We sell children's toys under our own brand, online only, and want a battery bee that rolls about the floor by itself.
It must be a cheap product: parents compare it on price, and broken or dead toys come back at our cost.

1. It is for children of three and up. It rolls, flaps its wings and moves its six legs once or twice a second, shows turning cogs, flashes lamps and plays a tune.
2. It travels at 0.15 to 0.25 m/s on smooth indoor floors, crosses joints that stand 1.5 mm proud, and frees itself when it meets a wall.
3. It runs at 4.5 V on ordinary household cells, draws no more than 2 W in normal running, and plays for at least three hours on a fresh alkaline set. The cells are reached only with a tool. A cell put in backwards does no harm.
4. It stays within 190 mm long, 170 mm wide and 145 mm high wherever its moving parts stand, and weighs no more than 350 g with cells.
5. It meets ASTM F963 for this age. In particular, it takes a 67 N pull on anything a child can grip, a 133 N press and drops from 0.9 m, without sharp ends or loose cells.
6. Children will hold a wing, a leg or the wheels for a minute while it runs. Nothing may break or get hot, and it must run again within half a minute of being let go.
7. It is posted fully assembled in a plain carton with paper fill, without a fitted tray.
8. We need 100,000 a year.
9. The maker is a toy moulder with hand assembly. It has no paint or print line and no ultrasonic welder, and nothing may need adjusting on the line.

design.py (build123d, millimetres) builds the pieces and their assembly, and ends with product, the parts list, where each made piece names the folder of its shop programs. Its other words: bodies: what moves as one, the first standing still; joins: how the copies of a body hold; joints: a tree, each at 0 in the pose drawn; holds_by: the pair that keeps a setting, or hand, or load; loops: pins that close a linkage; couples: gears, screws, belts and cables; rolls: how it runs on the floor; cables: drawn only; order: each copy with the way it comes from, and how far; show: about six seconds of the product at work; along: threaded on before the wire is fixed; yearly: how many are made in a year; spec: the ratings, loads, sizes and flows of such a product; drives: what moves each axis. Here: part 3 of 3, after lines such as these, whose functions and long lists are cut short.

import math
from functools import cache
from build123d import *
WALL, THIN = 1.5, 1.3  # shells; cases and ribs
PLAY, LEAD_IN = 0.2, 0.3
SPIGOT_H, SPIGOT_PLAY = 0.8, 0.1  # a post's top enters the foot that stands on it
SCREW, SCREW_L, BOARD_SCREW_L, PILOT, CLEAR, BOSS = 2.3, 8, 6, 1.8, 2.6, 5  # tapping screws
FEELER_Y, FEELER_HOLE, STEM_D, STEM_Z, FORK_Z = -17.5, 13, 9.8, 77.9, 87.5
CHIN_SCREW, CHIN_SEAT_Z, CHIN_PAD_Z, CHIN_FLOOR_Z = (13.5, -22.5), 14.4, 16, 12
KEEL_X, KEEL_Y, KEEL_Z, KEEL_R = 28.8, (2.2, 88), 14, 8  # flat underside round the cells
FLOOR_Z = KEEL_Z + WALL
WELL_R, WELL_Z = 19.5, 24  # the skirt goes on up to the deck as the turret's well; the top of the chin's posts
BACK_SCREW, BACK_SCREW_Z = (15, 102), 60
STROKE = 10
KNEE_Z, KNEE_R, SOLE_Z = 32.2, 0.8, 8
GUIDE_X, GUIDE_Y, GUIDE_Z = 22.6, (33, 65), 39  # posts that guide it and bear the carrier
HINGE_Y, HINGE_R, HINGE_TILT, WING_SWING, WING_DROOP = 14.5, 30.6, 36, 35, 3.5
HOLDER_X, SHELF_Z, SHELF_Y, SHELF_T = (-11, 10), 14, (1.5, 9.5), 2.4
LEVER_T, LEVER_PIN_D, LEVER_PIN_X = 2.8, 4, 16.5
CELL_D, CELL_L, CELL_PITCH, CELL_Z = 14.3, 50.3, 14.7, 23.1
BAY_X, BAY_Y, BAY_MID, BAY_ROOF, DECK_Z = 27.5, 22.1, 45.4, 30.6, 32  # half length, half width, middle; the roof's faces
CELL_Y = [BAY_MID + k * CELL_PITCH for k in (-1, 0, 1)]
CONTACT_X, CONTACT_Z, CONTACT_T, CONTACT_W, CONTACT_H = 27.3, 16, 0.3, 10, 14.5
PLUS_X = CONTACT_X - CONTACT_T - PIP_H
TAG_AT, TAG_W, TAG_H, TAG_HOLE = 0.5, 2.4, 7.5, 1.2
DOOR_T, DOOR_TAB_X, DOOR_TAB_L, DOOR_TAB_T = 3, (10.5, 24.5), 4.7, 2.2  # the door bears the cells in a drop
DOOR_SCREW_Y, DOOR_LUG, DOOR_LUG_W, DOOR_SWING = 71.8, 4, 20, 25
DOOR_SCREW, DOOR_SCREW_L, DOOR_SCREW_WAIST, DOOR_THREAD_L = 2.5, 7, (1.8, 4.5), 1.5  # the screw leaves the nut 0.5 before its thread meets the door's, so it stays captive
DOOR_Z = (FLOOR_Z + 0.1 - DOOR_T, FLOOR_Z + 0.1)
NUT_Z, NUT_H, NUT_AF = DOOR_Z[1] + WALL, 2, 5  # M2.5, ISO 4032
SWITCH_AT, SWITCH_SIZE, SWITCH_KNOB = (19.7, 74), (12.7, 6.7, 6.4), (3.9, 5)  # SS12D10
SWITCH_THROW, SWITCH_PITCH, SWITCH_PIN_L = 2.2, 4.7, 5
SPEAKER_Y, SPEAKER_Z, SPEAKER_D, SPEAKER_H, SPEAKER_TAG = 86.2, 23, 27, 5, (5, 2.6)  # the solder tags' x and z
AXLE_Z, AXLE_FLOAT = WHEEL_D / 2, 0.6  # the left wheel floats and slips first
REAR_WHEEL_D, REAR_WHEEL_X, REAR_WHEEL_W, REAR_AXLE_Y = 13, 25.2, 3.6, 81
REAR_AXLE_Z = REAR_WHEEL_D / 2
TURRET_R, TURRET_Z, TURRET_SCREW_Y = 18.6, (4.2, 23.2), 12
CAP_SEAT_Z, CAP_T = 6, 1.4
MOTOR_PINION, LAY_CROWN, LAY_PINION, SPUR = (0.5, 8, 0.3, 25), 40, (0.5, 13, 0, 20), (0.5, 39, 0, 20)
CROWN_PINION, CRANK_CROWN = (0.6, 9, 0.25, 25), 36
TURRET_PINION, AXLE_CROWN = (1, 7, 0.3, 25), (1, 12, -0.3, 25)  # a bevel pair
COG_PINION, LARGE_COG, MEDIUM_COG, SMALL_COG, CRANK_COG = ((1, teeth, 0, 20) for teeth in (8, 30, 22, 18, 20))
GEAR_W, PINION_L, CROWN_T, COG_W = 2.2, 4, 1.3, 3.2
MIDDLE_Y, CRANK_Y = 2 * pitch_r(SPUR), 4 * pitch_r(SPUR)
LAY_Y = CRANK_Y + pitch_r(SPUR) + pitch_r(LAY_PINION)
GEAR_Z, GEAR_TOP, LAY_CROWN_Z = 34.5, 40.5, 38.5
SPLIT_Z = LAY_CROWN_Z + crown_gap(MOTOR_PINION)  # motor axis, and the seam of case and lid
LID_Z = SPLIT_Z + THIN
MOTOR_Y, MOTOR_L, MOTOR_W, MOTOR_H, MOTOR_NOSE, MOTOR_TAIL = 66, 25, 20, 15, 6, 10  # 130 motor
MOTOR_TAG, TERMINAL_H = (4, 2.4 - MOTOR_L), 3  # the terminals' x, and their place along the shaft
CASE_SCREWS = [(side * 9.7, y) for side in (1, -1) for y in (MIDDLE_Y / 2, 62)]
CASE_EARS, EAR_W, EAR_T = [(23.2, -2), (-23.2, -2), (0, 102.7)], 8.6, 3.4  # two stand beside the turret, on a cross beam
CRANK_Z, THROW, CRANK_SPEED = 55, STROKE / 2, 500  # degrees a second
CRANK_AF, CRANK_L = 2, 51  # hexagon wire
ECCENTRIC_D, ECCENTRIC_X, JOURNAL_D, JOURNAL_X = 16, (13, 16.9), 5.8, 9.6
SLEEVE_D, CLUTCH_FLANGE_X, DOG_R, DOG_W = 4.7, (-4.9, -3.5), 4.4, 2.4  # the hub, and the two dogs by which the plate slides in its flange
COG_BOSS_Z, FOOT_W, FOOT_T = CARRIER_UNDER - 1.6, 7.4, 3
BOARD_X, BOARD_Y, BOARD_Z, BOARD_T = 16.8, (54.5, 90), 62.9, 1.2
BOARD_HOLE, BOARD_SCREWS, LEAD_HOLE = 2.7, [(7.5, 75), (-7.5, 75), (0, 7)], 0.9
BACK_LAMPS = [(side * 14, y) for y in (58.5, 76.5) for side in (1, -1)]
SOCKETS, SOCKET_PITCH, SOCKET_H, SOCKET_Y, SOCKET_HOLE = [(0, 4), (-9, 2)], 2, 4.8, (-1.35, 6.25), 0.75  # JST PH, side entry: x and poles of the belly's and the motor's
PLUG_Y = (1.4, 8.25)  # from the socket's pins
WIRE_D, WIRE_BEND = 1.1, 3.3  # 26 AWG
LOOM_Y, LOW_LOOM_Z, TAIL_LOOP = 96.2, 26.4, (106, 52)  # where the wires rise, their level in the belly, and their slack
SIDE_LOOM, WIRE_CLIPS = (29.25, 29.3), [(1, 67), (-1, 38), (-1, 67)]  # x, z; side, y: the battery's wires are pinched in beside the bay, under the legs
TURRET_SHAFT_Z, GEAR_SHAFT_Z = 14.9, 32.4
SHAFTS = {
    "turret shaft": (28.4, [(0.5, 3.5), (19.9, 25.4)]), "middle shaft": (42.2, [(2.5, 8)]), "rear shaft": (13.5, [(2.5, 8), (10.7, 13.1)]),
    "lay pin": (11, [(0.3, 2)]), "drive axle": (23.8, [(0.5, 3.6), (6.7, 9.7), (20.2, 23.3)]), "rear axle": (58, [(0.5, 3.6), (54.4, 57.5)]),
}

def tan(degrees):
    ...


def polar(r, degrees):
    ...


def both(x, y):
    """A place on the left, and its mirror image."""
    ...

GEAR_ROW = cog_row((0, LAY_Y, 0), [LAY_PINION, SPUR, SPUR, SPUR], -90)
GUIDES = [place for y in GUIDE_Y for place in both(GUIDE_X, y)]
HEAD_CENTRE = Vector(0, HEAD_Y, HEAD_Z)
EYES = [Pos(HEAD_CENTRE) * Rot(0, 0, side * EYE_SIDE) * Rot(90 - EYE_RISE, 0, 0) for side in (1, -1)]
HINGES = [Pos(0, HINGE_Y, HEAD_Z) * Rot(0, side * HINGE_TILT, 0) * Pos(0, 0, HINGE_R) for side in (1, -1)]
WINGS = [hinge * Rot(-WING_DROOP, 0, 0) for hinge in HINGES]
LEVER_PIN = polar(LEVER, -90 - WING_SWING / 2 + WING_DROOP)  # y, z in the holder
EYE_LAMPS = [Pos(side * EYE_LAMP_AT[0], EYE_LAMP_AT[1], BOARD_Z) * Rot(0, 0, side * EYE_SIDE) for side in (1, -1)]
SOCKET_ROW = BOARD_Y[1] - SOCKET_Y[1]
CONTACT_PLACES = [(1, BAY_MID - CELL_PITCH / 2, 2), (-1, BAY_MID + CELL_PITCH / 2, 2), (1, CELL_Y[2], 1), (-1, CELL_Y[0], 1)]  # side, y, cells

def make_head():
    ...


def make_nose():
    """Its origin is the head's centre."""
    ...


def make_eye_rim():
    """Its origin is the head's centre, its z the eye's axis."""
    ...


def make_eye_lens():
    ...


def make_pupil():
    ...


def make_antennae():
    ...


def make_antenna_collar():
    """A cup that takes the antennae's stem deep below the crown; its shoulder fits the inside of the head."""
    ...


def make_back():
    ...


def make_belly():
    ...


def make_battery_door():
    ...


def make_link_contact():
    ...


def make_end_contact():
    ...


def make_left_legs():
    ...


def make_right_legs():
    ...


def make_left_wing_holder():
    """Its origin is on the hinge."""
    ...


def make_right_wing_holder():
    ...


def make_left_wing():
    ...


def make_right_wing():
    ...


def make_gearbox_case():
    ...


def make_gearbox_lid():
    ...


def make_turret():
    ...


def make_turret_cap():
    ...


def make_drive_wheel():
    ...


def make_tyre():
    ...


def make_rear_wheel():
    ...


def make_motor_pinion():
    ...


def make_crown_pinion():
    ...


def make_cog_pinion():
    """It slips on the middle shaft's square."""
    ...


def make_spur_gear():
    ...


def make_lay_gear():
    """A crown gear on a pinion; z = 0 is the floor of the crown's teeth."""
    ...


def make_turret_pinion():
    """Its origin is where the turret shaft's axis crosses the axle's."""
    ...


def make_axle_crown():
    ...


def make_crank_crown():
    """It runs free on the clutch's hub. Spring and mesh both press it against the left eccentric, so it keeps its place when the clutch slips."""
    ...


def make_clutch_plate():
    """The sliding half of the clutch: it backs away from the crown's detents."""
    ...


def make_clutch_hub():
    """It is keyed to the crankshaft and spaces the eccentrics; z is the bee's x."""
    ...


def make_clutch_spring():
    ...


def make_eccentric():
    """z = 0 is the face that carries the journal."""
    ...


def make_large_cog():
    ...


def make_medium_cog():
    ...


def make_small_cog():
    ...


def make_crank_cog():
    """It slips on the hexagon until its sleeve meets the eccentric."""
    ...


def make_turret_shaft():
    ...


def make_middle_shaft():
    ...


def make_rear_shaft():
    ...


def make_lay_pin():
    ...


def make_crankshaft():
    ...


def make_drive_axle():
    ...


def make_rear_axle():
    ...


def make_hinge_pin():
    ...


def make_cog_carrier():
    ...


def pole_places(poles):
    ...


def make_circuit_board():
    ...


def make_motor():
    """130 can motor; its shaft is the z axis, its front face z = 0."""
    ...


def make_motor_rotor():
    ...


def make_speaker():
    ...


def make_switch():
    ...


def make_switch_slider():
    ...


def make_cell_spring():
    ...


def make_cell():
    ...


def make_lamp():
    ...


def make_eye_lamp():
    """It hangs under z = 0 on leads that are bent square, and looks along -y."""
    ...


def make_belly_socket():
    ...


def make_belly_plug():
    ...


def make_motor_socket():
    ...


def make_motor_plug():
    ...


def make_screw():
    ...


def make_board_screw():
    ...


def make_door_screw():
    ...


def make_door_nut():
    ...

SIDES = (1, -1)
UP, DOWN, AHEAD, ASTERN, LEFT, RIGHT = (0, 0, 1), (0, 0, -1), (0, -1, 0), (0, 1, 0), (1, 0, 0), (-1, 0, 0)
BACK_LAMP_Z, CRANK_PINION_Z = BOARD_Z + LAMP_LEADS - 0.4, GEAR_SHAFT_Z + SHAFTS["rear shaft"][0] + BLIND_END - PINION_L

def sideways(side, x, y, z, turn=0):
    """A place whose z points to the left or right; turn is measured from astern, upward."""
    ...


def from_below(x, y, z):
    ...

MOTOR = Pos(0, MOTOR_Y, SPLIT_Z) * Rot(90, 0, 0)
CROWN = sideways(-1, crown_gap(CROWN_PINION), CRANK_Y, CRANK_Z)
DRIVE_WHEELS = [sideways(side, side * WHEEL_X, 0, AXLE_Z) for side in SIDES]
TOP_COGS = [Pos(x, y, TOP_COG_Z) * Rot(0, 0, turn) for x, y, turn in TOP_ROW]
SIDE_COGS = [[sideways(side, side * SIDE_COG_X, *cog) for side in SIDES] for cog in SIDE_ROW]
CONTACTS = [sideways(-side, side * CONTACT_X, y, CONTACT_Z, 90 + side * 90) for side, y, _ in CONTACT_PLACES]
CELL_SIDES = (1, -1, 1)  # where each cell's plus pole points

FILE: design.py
ANTENNA_LAMP = Pos(0, FEELER_Y, BOARD_Z + BOARD_T + LEAD_IN) * Rot(0, 0, 90)
SOCKET_PLACES = [Pos(x, SOCKET_ROW, BOARD_Z) * Rot(0, 180, 0) for x, _ in SOCKETS]
HINGE_PINS = [wing * Pos(side * HOLDER_X[1], 0, 0) * Rot(0, side * 90, 0) for wing, side in zip(WINGS, SIDES)]
BOARD_LAMPS = [Pos(x, y, BACK_LAMP_Z) * Rot(0, 0, 90) for x, y in BACK_LAMPS]

if __name__ == "__main__":
    screw, lamp, small_cog, spur_gear, hinge_pin = make_screw(), make_lamp(), make_small_cog(), make_spur_gear(), make_hinge_pin()
    rim, lens, pupil, crank_cog, eccentric = make_eye_rim(), make_eye_lens(), make_pupil(), make_crank_cog(), make_eccentric()
    wheel, tyre, rear_wheel, cell = make_drive_wheel(), make_tyre(), make_rear_wheel(), make_cell()
    link_contact, end_contact, cell_spring = make_link_contact(), make_end_contact(), make_cell_spring()
    eye_lamp, board_screw = make_eye_lamp(), make_board_screw()
    assembly = Compound(children=[
        Pos() * make_belly(),  # Belly-1
        Pos() * make_back(),  # Back-1
        Pos() * make_head(),  # Head-1
        Pos(HEAD_CENTRE) * make_nose(),  # Nose-1
        *[eye * rim for eye in EYES],  # Eye rim
        *[eye * lens for eye in EYES],  # Eye lens
        *[eye * pupil for eye in EYES],  # Pupil
        *[place * eye_lamp for place in EYE_LAMPS],  # Eye LED
        Pos(0, FEELER_Y) * make_antenna_collar(),  # Antenna collar-1
        Pos() * make_antennae(),  # Antennae-1
        ANTENNA_LAMP * lamp,  # Antenna LED-1
        Pos() * make_left_legs(),  # Left legs-1
        Pos() * make_right_legs(),  # Right legs-1
        WINGS[0] * make_left_wing_holder(),  # Left wing holder-1
        WINGS[1] * make_right_wing_holder(),  # Right wing holder-1
        WINGS[0] * make_left_wing(),  # Left wing-1
        WINGS[1] * make_right_wing(),  # Right wing-1
        *[place * hinge_pin for place in HINGE_PINS],  # Hinge pin
        Pos() * make_gearbox_case(),  # Gearbox case-1
        Pos() * make_gearbox_lid(),  # Gearbox lid-1
        MOTOR * make_motor(),  # Motor-1
        MOTOR * make_motor_rotor(),  # Motor rotor-1
        MOTOR * Pos(0, 0, PINION_L / 2) * Rot(0, 0, -90) * make_motor_pinion(),  # Motor pinion-1
        Pos(0, LAY_Y, GEAR_SHAFT_Z) * make_lay_pin(),  # Lay pin-1
        Pos(0, LAY_Y, LAY_CROWN_Z) * make_lay_gear(),  # Lay gear-1
        *[Pos(0, y, GEAR_Z) * Rot(0, 0, turn) * spur_gear for _, y, turn in GEAR_ROW[1:]],  # Spur gear
        Pos(0, CRANK_Y, GEAR_SHAFT_Z) * make_rear_shaft(),  # Rear shaft-1
        Pos(0, MIDDLE_Y, GEAR_SHAFT_Z) * make_middle_shaft(),  # Middle shaft-1
        Pos(0, 0, TURRET_SHAFT_Z) * make_turret_shaft(),  # Turret shaft-1
        Pos(0, CRANK_Y, CRANK_PINION_Z) * make_crown_pinion(),  # Crown pinion-1
        Pos(0, 0, AXLE_Z) * Rot(0, 0, 180) * make_turret_pinion(),  # Turret pinion-1
        Pos() * make_turret(),  # Turret-1
        Pos() * make_turret_cap(),  # Turret cap-1
        sideways(1, -SHAFTS["drive axle"][0] / 2, 0, AXLE_Z) * make_drive_axle(),  # Drive axle-1
        sideways(-1, 0, 0, AXLE_Z, 90 + 180 / AXLE_CROWN[1]) * make_axle_crown(),  # Axle crown-1
        *[place * wheel for place in DRIVE_WHEELS],  # Drive wheel
        *[place * tyre for place in DRIVE_WHEELS],  # Tyre
        sideways(1, -SHAFTS["rear axle"][0] / 2, REAR_AXLE_Y, REAR_AXLE_Z) * make_rear_axle(),  # Rear axle-1
        *[sideways(side, side * REAR_WHEEL_X, REAR_AXLE_Y, REAR_AXLE_Z) * rear_wheel for side in SIDES],  # Rear wheel
        sideways(1, -CRANK_L / 2, CRANK_Y, CRANK_Z) * make_crankshaft(),  # Crankshaft-1
        sideways(1, 0, CRANK_Y, CRANK_Z) * make_clutch_hub(),  # Clutch hub-1
        CROWN * make_crank_crown(),  # Crank crown-1
        CROWN * make_clutch_plate(),  # Clutch plate-1
        sideways(1, CLUTCH_FLANGE_X[1], CRANK_Y, CRANK_Z) * make_clutch_spring(),  # Clutch spring-1
        *[sideways(side, side * ECCENTRIC_X[0], CRANK_Y, CRANK_Z, 180) * eccentric for side in SIDES],  # Eccentric
        Pos() * make_cog_carrier(),  # Cog carrier-1
        TOP_COGS[0] * make_cog_pinion(),  # Cog pinion-1
        TOP_COGS[1] * make_large_cog(),  # Large cog-1
        TOP_COGS[2] * make_medium_cog(),  # Medium cog-1
        TOP_COGS[3] * small_cog,  # Blue cog-1
        *[place * crank_cog for place in SIDE_COGS[0]],  # Crank cog
        *[place * small_cog for place in SIDE_COGS[1]],  # Green cog
        *[place * small_cog for place in SIDE_COGS[2]],  # Orange cog
        Pos(0, 0, BOARD_Z) * make_circuit_board(),  # Circuit board-1
        SOCKET_PLACES[0] * make_belly_socket(),  # Belly socket-1
        SOCKET_PLACES[0] * make_belly_plug(),  # Belly plug-1
        SOCKET_PLACES[1] * make_motor_socket(),  # Motor socket-1
        SOCKET_PLACES[1] * make_motor_plug(),  # Motor plug-1
        BOARD_LAMPS[0] * lamp,  # Red LED-1
        BOARD_LAMPS[1] * lamp,  # Green LED-1
        BOARD_LAMPS[2] * lamp,  # Blue LED-1
        BOARD_LAMPS[3] * lamp,  # Yellow LED-1
        Pos(0, SPEAKER_Y, SPEAKER_Z) * make_speaker(),  # Speaker-1
        Pos(*SWITCH_AT, FLOOR_Z) * make_switch(),  # Switch-1
        Pos(SWITCH_AT[0] - SWITCH_THROW / 2, SWITCH_AT[1], FLOOR_Z) * make_switch_slider(),  # Switch slider-1
        *[place * link_contact for place in CONTACTS[:2]],  # Link contact
        *[place * end_contact for place in CONTACTS[2:]],  # End contact
        *[sideways(side, side * (CONTACT_T - CONTACT_X), y, CELL_Z) * cell_spring for side, y in zip(CELL_SIDES, CELL_Y)],  # Cell spring
        *[sideways(side, side * (PLUS_X - CELL_L), y, CELL_Z) * cell for side, y in zip(CELL_SIDES, CELL_Y)],  # Cell
        Pos() * make_battery_door(),  # Battery door-1
        Pos(0, DOOR_SCREW_Y, NUT_Z) * make_door_nut(),  # Door nut-1
        from_below(0, DOOR_SCREW_Y, DOOR_Z[0]) * make_door_screw(),  # Door screw-1
        *[from_below(0, side * TURRET_SCREW_Y, CAP_SEAT_Z) * screw for side in SIDES],  # Cap screw
        *[Pos(x, y, LID_Z) * screw for x, y in CASE_SCREWS],  # Lid screw
        *[Pos(x, y, DECK_Z + EAR_T) * screw for x, y in CASE_EARS],  # Case screw
        *[Pos(x, y, GUIDE_Z - SPIGOT_H + FOOT_T) * screw for x, y in GUIDES],  # Carrier screw
        *[from_below(x, y, BOARD_Z) * board_screw for x, y in BOARD_SCREWS],  # Board screw
        *[from_below(x, y, BACK_SCREW_Z - WALL) * screw for x, y in both(*BACK_SCREW)],  # Back screw
        *[from_below(x, y, CHIN_SEAT_Z) * screw for x, y in both(*CHIN_SCREW)],  # Chin screw
    ])


# The product

def copies(name, count, first=1):
    return [f"{name}-{k}" for k in range(first, first + count)]


def made(name, material, finish, folder=None, **more):
    return {name: {"folder": folder or name.lower().replace(" ", "_"), "material": material, "finish": finish, **more}}


def spot(place, *xyz):
    return [round(v, 3) for v in (place * Pos(*xyz)).position]


def way(place, *xyz):
    return [round(v, 5) for v in (place * Pos(*xyz)).position - place.position]


def hinge(name, at, axis, on="body", **more):
    return {"name": name, "type": "hinge", "on": on, "moves": name, "at": at, "axis": axis, **more}


def mesh(follows, drive, ratio, follower, driver):
    return {"follows": follows, "drive": drive, "ratio": ratio, "between": [follower, driver]}


def put(names, toward=None, travel=None, **more):
    return {"put": [names] if isinstance(names, str) else names, **({"from": toward, "travel": travel} if toward else {}), **more}


def group(name, *steps):
    return {"group": name, "steps": list(steps)}


YELLOW, BROWN, WHITE, BLACK = "#f7bd08 plastic", "#3a1e1a plastic", "#f0efe8 plastic", "black plastic"
GREEN, RED, BLUE, PINK, ORANGE = "#58c030 plastic", "#e0281e plastic", "#2078e0 plastic", "#f0388c plastic", "#f58a1e plastic"
POM, WIRE = "acetal (POM)", "cold-heading steel C10C"
MADE = [
    *(made(name, "ABS", YELLOW) for name in ("Belly", "Head", "Battery door", "Cog carrier", "Turret", "Turret cap")),
    *(made(name, "ABS", BROWN) for name in ("Nose", "Eye rim", "Antenna collar", "Left legs", "Right legs", "Left wing holder", "Right wing holder")),
    *(made(name, "PP", BROWN, set=True) for name in ("Left wing", "Right wing")),
    made("Back", "ABS", "clear"), made("Eye lens", "ABS", "clear"), made("Antennae", "TPU", "clear"), made("Pupil", "ABS", BLACK),
    *(made(name, "ABS", WHITE) for name in ("Gearbox case", "Gearbox lid")),
    *(made(name, POM, WHITE) for name in ("Motor pinion", "Lay gear", "Spur gear", "Crown pinion", "Turret pinion", "Axle crown", "Cog pinion")),
    *(made(name, POM, WHITE) for name in ("Crank crown", "Clutch plate", "Clutch hub", "Eccentric")),
    made("Large cog", POM, GREEN), made("Medium cog", POM, RED), made("Crank cog", POM, PINK),
    made("Blue cog", POM, BLUE, "small_cog"), made("Green cog", POM, GREEN, "small_cog"), made("Orange cog", POM, ORANGE, "small_cog"),
    made("Drive wheel", "ABS", BLACK), made("Rear wheel", "ABS", BLACK), made("Tyre", "TPE", "black rubber"),
    *(made(name.capitalize(), WIRE, "nickel") for name in (*SHAFTS, "crankshaft", "hinge pin")),
    made("Clutch spring", "stainless steel 304", "stainless steel"),
    *(made(name, "steel DC01", "nickel") for name in ("Link contact", "End contact")),
    made("Circuit board", "FR4", "#1f7a3a plastic"),
]
MOTOR_NAME, SWITCH_NAME = "130 brushed DC motor 4.5 V 1 W, 6.4 ohm winding, with knurled shaft", "slide switch SS12D10 2 A"
BOUGHT = {
    "Motor": {"bought": MOTOR_NAME, "material": "steel", "finish": "zinc steel", "grams": 11},
    "Motor rotor": {"bought": MOTOR_NAME, "material": "steel", "finish": "steel", "grams": 7},
    "Switch": {"bought": SWITCH_NAME, "material": "steel", "finish": "nickel", "grams": 1.1},
    "Switch slider": {"bought": SWITCH_NAME, "material": POM, "finish": BLACK, "grams": 0.2},
    "Speaker": {"bought": "mylar speaker 27 mm 8 ohm 0.5 W", "material": "steel", "finish": "zinc steel", "grams": 5},
    "Cell spring": {"bought": "conical AA battery spring, 9 mm free", "material": "spring steel", "finish": "nickel", "grams": 0.2, "flexible": True},
    "Door screw": {"bought": f"captive pan head screw M2.5x{DOOR_SCREW_L}", "material": "steel", "finish": "zinc steel", "grams": 0.4,
                   "threads": [{"male": True, "d": DOOR_SCREW, "pitch": 0.45, "from": [0, 0, -DOOR_SCREW_WAIST[1]], "to": [0, 0, -DOOR_SCREW_L]}]},
    "Cell": {"bought": "CELL AA"}, "Door nut": {"bought": "ISO4032 M2.5"}, "Board screw": {"bought": f"TAPPING {SCREW}x{BOARD_SCREW_L}"},
    **{f"{name} screw": {"bought": f"TAPPING {SCREW}x{SCREW_L}"} for name in ("Cap", "Lid", "Case", "Carrier", "Back", "Chin")},
    **{f"{name} {part}": {"bought": f"JST PH {poles}-pole {kind}, 2 A", "material": "PA6", "finish": WHITE, "grams": 0.1 * poles}
       for name, (_, poles) in zip(("Belly", "Motor"), SOCKETS) for part, kind in (("socket", "side-entry header"), ("plug", "crimp plug"))},
    "Eye LED": {"bought": "red 3 mm LED with formed leads", "material": "PC", "finish": RED, "grams": 0.15},
    **{f"{name} LED": {"bought": "LED 3", "finish": finish}
       for name, finish in (("Antenna", ORANGE), ("Red", RED), ("Green", GREEN), ("Blue", BLUE), ("Yellow", YELLOW))},
}

PRESSED = {
    "Motor rotor-1": ["Motor pinion-1"], "Gearbox case-1": ["Lay pin-1"], "Rear shaft-1": ["Spur gear-1", "Crown pinion-1"],
    "Middle shaft-1": ["Spur gear-2"], "Turret shaft-1": ["Spur gear-3", "Turret pinion-1"],
    "Drive axle-1": ["Axle crown-1", *copies("Drive wheel", 2)], "Drive wheel-1": ["Tyre-1"], "Drive wheel-2": ["Tyre-2"],
    "Rear axle-1": copies("Rear wheel", 2), "Crankshaft-1": copies("Eccentric", 2),
    "Left wing holder-1": ["Hinge pin-1"], "Right wing holder-1": ["Hinge pin-2"], "Belly-1": [*copies("Link contact", 2), *copies("End contact", 2)],
    "Belly socket-1": ["Belly plug-1"], "Motor socket-1": ["Motor plug-1"],
}
KEYED = {"Middle shaft-1": ["Cog pinion-1"], "Crankshaft-1": ["Clutch hub-1", "Clutch plate-1", *copies("Crank cog", 2)]}
STAKED = {"Left wing-1": ["Left wing holder-1"], "Right wing-1": ["Right wing holder-1"]}
SNAPPED = {"Head-1": ["Antenna collar-1"]}
GLUED = {
    "Head-1": ["Nose-1", *copies("Eye rim", 2)], "Antenna collar-1": ["Antennae-1"], "Belly-1": ["Speaker-1"],
    **{f"Eye lens-{k}": [f"Eye rim-{k}", f"Pupil-{k}"] for k in (1, 2)},
}
ABOVE_BOARD = ["Red LED-1", "Green LED-1", "Blue LED-1", "Yellow LED-1", "Antenna LED-1"]
BELOW_BOARD = [*copies("Eye LED", 2), "Belly socket-1", "Motor socket-1"]
SPRUNG = {plate: [spring] for plate, spring in zip(("End contact-2", "Link contact-1", "Link contact-2"), copies("Cell spring", 3))}
SOLDERED = {"Circuit board-1": ABOVE_BOARD + BELOW_BOARD, **SPRUNG}
HANDS = ("left", "right")
WING_OUT = [way(place, 0, 0, 1) for place in HINGES]


def wire(colour, *corners):
    """A wire in the body, with a round bend at each corner."""
    points, through = [Vector(corner) for corner in corners], []
    ways = [(b - a).normalized() for a, b in zip(points, points[1:])]
    for point, before, after in zip(points[1:], ways, ways[1:]):
        lead = WIRE_BEND * tan(before.get_angle(after) / 2)
        through += [(point - before * lead, before), (point + after * lead, after)]
    through = [(points[0], ways[0]), *through, (points[-1], ways[-1])]
    return {"d": WIRE_D, "finish": f"{colour} plastic", "through": [["body", [round(v, 2) for v in at], [round(v, 3) for v in to]] for at, to in through]}


def round_tail(x):
    """A loop of slack in the tail, then forward into a plug's pole; it lets the plug come out."""
    (far, low), z = TAIL_LOOP, BOARD_Z - SOCKET_H / 2
    return (x, far, low), (x, far, z), (x, SOCKET_ROW + PLUG_Y[1], z)


def up_the_tail(x, z, pole):
    """Up beside the gearbox's rear ear, and over to a pole of the belly's plug."""
    return (x, LOOM_Y, z), (x, LOOM_Y, SPLIT_Z - 2), (pole, LOOM_Y, SPLIT_Z + 5), (pole, LOOM_Y, TAIL_LOOP[1]), *round_tail(pole)


def from_tag(side, y, _):
    """From an end contact's tag down beside the bay, and through its clips."""
    (x, z), y = SIDE_LOOM, y + side * TAG_AT
    return ((side * (CONTACT_X + WIRE_D / 2), y, CONTACT_Z + CONTACT_H + TAG_H - TAG_W / 2), (side * (x + 0.5), y + 1.5, DECK_Z + 1), (side * x, y + 3, z),
            (side * x, DOOR_SCREW_Y, z))


def switch_pin(k):
    return SWITCH_AT[0] + SWITCH_PITCH * k, SWITCH_AT[1], LOW_LOOM_Z

BELLY_POLES, MOTOR_POLES = ([x + pole for pole in pole_places(poles)] for x, poles in SOCKETS)  # plus, speaker, speaker, minus; plus, minus
RISER_X = SPEAKER_TAG[0] + 3
CABLES = [
    wire("red", *from_tag(*CONTACT_PLACES[2]), switch_pin(1)),
    wire("red", switch_pin(0), (SWITCH_AT[0], SPEAKER_Y, LOW_LOOM_Z), *up_the_tail(RISER_X, LOW_LOOM_Z, BELLY_POLES[0])),
    wire("black", *from_tag(*CONTACT_PLACES[3]), (-SWITCH_AT[0], SPEAKER_Y, SIDE_LOOM[1]), *up_the_tail(-RISER_X, SIDE_LOOM[1], BELLY_POLES[3])),
    *(wire("yellow", *up_the_tail(x, SPEAKER_Z + z, pole)) for (x, z), pole in zip(both(*SPEAKER_TAG), BELLY_POLES[1:])),
    *(wire(colour, (x, MOTOR_Y - z, TAIL_LOOP[1]), (pole, y, TAIL_LOOP[1]), *round_tail(pole))
      for colour, (x, z), pole, y in zip(("red", "black"), both(*MOTOR_TAG), MOTOR_POLES, (LOOM_Y - 2, LOOM_Y - 4))),
]

ORDER = [
    group("rear gear", put("Rear shaft-1"), put("Spur gear-1", DOWN, 15)),
    group("middle gear", put("Middle shaft-1"), put("Spur gear-2", DOWN, 15)),
    group("turret gear", put("Turret shaft-1"), put("Spur gear-3", UP, 15)),
    group("motor", put(["Motor-1", "Motor rotor-1"]), put("Motor pinion-1", AHEAD, 12)),
    # The two leads of the motor's plug are soldered on once the gearbox is shut, where its terminals stand out of the lid
    *(group(f"{hand} wheel", put(f"Drive wheel-{k}"), put(f"Tyre-{k}", side, 8)) for k, hand, side in zip((1, 2), HANDS, (LEFT, RIGHT))),
    group("axle", put("Drive axle-1"), put("Axle crown-1", RIGHT, 15), put("@left wheel", LEFT, 8), put("@right wheel", RIGHT, 8)),
    group("gearbox", put("Gearbox case-1"), put("Lay pin-1", UP, 15), put("@turret gear", UP, 35), put("@middle gear", UP, 15), put("@rear gear", UP, 15),
          put("Lay gear-1", UP, 15), put("@motor", UP, 20), put("Gearbox lid-1", UP, 40), put(copies("Lid screw", 4), UP, 30), put("Crown pinion-1", UP, 35),
          put("Turret-1", DOWN, 25), put("Turret pinion-1", DOWN, 20), put("@axle", DOWN, 22), put("Turret cap-1", DOWN, 15), put(copies("Cap screw", 2), DOWN, 20)),
    group("crank", put("Crankshaft-1"), put("Eccentric-2", RIGHT, 20), put("Clutch hub-1", LEFT, 40), put("Clutch spring-1", LEFT, 35),
          put("Clutch plate-1", LEFT, 35), put("Crank crown-1", LEFT, 30), put("Eccentric-1", LEFT, 20)),
    group("board", put("Circuit board-1"), put(ABOVE_BOARD, UP, 10), put(BELOW_BOARD, DOWN, 10)),
    group("carrier", put("Cog carrier-1"), put("@board", DOWN, 45), put(copies("Board screw", 3), DOWN, 45)),
    *(group(f"{hand} eye", put(f"Eye rim-{k}"), put(f"Eye lens-{k}", way(eye, 0, 0, 1), 20), put(f"Pupil-{k}", way(eye, 0, 0, 1), 8)) for k, hand, eye in zip((1, 2), HANDS, EYES)),
    group("head", put("Head-1"), put("Nose-1", AHEAD, 25), *(put(f"@{hand} eye", way(eye, 0, 0, 1), 25) for hand, eye in zip(HANDS, EYES)),
          put("Antenna collar-1", path=[[0, 0, -25], [0, 60, 0]]), put("Antennae-1", UP, 20)),
    *(group(f"{hand} wing", put(f"{hand.capitalize()} wing holder-1"), put(f"{hand.capitalize()} wing-1", way(place, 0, 0, 1), 15)) for hand, place in zip(HANDS, WINGS)),
    *(group(f"sprung contact {k}", put(plate), put(spring, (side, 0, 0), 8)) for k, (plate, spring), side in zip((1, 2, 3), SPRUNG.items(), CELL_SIDES)),
    put("Belly-1"),
    put("End contact-1", DOWN, 35), *(put(f"@sprung contact {k}", DOWN, 35) for k in (1, 2, 3)),
    put("Door nut-1", UP, 50), put(["Switch-1", "Switch slider-1"], UP, 55), put("Speaker-1", UP, 45),
    # Here, in the open belly, the four leads of the belly's plug are soldered to tag, switch and speaker, and the link from the other tag to the switch
    put("Rear axle-1", LEFT, 70), put("Rear wheel-1", LEFT, 15), put("Rear wheel-2", RIGHT, 15),
    put("@gearbox", UP, 70), put(copies("Case screw", 3), UP, 50),
    put(["Left legs-1", "Right legs-1"], UP, 70), put("@crank", UP, 35),
    put("@carrier", UP, 50), put(copies("Carrier screw", 4), UP, 50), put(["Belly plug-1", "Motor plug-1"], ASTERN, 8),
    put("Cog pinion-1", UP, 10), *(put(name, UP, 10) for name in ("Large cog-1", "Medium cog-1", "Blue cog-1")),
    *(put(f"{name} cog-{k}", side, 15) for k, side in zip((1, 2), (LEFT, RIGHT)) for name in ("Crank", "Green", "Orange")),
    put("Back-1", UP, 50), put(copies("Back screw", 2), DOWN, 70),
    *(put(f"@{hand} wing", path=[way(place, 0, 0, 8), way(place, 0, -1.5, 0), way(place, 0, 0, 30)]) for hand, place in zip(HANDS, HINGES)),
    *(put(f"Hinge pin-{k}", way(place, 0, 0, 1), 30) for k, place in enumerate(HINGE_PINS, 1)),
    put("@head", AHEAD, 70), put(copies("Chin screw", 2), DOWN, 25),
    put(copies("Cell", 3), DOWN, 35),
    put("Battery door-1", turn={"at": [0, BAY_MID - BAY_Y + PLAY, KEEL_Z], "axis": LEFT, "angle": -DOOR_SWING}, path=[[0, *polar(DOOR_TAB_L, -DOOR_SWING)], [0, 0, -20]]),
    put("Door screw-1", DOWN, 20),
]

product = {
    "name": "Bump-and-go toy bee with cogs, lights and music",
    "yearly": 100000,
    "pieces": {**{name: entry for piece in MADE for name, entry in piece.items()}, **BOUGHT},
    "bodies": {
        "body": ["Belly-1"],
        "motor": ["Motor rotor-1", "Motor pinion-1"],
        "lay gear": ["Lay gear-1"],
        **{name.lower(): [f"{name}-1", *PRESSED[f"{name}-1"], *KEYED.get(f"{name}-1", [])] for name in ("Rear shaft", "Middle shaft", "Turret shaft", "Rear axle")},
        "turret": ["Turret-1", "Turret cap-1", *copies("Cap screw", 2)],
        "drive axle": ["Drive axle-1", *PRESSED["Drive axle-1"], *copies("Tyre", 2)],
        # The crown runs free on the clutch's hub and drives it through the clutch's detents, which slip at 20 mN m; here it turns with the crank
        "crank": ["Crankshaft-1", *PRESSED["Crankshaft-1"], *KEYED["Crankshaft-1"], "Crank crown-1", "Clutch spring-1"],
        **{f"{name.lower()} cog": [f"{name} cog-1"] for name in ("Large", "Medium", "Blue")},
        **{f"{hand} {name.lower()} cog": [f"{name} cog-{k}"] for k, hand in enumerate(HANDS, 1) for name in ("Green", "Orange")},
        **{f"{hand} legs": [f"{hand.capitalize()} legs-1"] for hand in HANDS},
        **{f"{hand} wing": [f"{hand.capitalize()} wing holder-1", f"{hand.capitalize()} wing-1", f"Hinge pin-{k}"] for k, hand in enumerate(HANDS, 1)},
        "switch": ["Switch slider-1"],
    },
    "joins": [[a, b, kind] for kind, pairs in (("press", PRESSED), ("snap", SNAPPED), ("glue", GLUED), ("stake", STAKED), ("solder", SOLDERED))
              for a, others in pairs.items() for b in others],
    "joints": [
        hinge("crank", [0, CRANK_Y, CRANK_Z], LEFT),
        hinge("motor", [0, MOTOR_Y, SPLIT_Z], ASTERN),
        *(hinge(name, [0, y, GEAR_Z], UP) for name, (_, y, _) in zip(("lay gear", "rear shaft", "middle shaft", "turret shaft"), GEAR_ROW)),
        hinge("turret", [0, 0, WELL_Z], UP),
        hinge("drive axle", [0, 0, AXLE_Z], LEFT, on="turret"),
        hinge("rear axle", [0, REAR_AXLE_Y, REAR_AXLE_Z], LEFT),
        *(hinge(f"{name} cog", spot(place, 0, 0, 0), UP) for name, place in zip(("large", "medium", "blue"), TOP_COGS[1:])),
        *(hinge(f"{hand} {name} cog", spot(place, 0, 0, 0), LEFT) for name, places in zip(("green", "orange"), SIDE_COGS[1:]) for hand, place in zip(HANDS, places)),
        *({"name": f"{hand} legs", "type": "slide", "on": "body", "moves": f"{hand} legs", "at": [side * GUIDE_X, sum(GUIDE_Y) / 2, KNEE_Z], "axis": ASTERN, "range": [0, STROKE]}
          for hand, side in zip(HANDS, SIDES)),
        *(hinge(f"{hand} wing", spot(place, 0, 0, 0), way(place, 1, 0, 0), range=[0, WING_SWING]) for hand, place in zip(HANDS, HINGES)),
        {"name": "switch", "type": "slide", "on": "body", "moves": "switch", "at": [*SWITCH_AT, FLOOR_Z], "axis": LEFT, "range": [0, SWITCH_THROW],
         "holds_by": ["Switch-1", "Switch slider-1"]},
    ],
    "loops": [
        *({"between": [f"{hand} legs", "crank"], "type": "slot", "at": [side * sum(ECCENTRIC_X) / 2, CRANK_Y - THROW, CRANK_Z], "axis": LEFT, "along": UP}
          for hand, side in zip(HANDS, SIDES)),
        *({"between": [f"{hand} legs", f"{hand} wing"], "type": "slot", "at": spot(wing, side * (LEVER_PIN_X - 2), *LEVER_PIN), "axis": way(wing, 1, 0, 0), "along": out}
          for hand, side, wing, out in zip(HANDS, SIDES, WINGS, WING_OUT)),
    ],
    "couples": [
        mesh("rear shaft", "crank", CRANK_CROWN / CROWN_PINION[1], "Crown pinion-1", "Crank crown-1"),
        mesh("lay gear", "rear shaft", -SPUR[1] / LAY_PINION[1], "Lay gear-1", "Spur gear-1"),
        mesh("motor", "lay gear", LAY_CROWN / MOTOR_PINION[1], "Motor pinion-1", "Lay gear-1"),
        mesh("middle shaft", "rear shaft", -1, "Spur gear-2", "Spur gear-1"),
        mesh("turret shaft", "middle shaft", -1, "Spur gear-3", "Spur gear-2"),
        # A differential: the axle follows the turret shaft less the turret, so a wall that stops the wheels swings the turret; here it follows the shaft alone
        mesh("drive axle", "turret shaft", TURRET_PINION[1] / AXLE_CROWN[1], "Axle crown-1", "Turret pinion-1"),
        mesh("large cog", "middle shaft", -COG_PINION[1] / LARGE_COG[1], "Large cog-1", "Cog pinion-1"),
        mesh("medium cog", "large cog", -LARGE_COG[1] / MEDIUM_COG[1], "Medium cog-1", "Large cog-1"),
        mesh("blue cog", "medium cog", -MEDIUM_COG[1] / SMALL_COG[1], "Blue cog-1", "Medium cog-1"),
        *(mesh(f"{hand} green cog", "crank", -CRANK_COG[1] / SMALL_COG[1], f"Green cog-{k}", f"Crank cog-{k}") for k, hand in enumerate(HANDS, 1)),
        *(mesh(f"{hand} orange cog", f"{hand} green cog", -1, f"Orange cog-{k}", f"Green cog-{k}") for k, hand in enumerate(HANDS, 1)),
    ],
    "rolls": {"along": AHEAD, "wheels": [["drive axle", *copies("Tyre", 2)], ["rear axle", *copies("Rear wheel", 2)]], "driven_by": "drive axle"},
    # One motor, 0.7 mN m at 5000 rpm: 60:1 to the crank, 26:1 to the wheels, 15:1 to the turret shaft. The clutch sets the crank's peak.
    # The motor drives the wheels and top cogs ahead of the clutch; here all joints follow the crank
    "drives": [{"joint": "crank", "by": ["Motor-1", "Motor rotor-1"], "rated": 0.015, "peak": 0.02, "speed": CRANK_SPEED}],
    # One rail: 4.5 V from three AA cells, through the slide switch, the belly's plug and a resettable fuse on the board; 0.35 A running, 0.7 A with the motor stalled.
    # The motor (6.4 ohm, 4.8 mN m an ampere) has a plug of its own and takes 0.21 A at its rated load. A transistor on the board cuts it off after
    # a second or two above 0.33 A, and the chip lets it try again every 20 s; so a stalled motor takes 0.1 W, or 0.7 W on flat cells. The switch is the only other stop.
    # The sound chip drives the speaker between its two PWM pins, through the belly's plug, and flashes the LEDs through resistors.
    # All seven LEDs stand on the board; no wire crosses a joint or goes to the head.
    "cables": CABLES,
    "order": ORDER,
    "show": [{"move": {"switch": SWITCH_THROW}, "seconds": 0.4}, {"light": True, "seconds": 0.4},
             *({"move": {"crank": 360 * end, **swing}, "seconds": 360 * (end - start) / CRANK_SPEED, "steady": True}
               for start, end, swing in ((0, 3, {}), (3, 4, {"turret": 360}), (4, 7, {})))],
    "spec": {"size": [165, None, 120], "grams": 270, "volts": 4.5, "watts": 2},
}
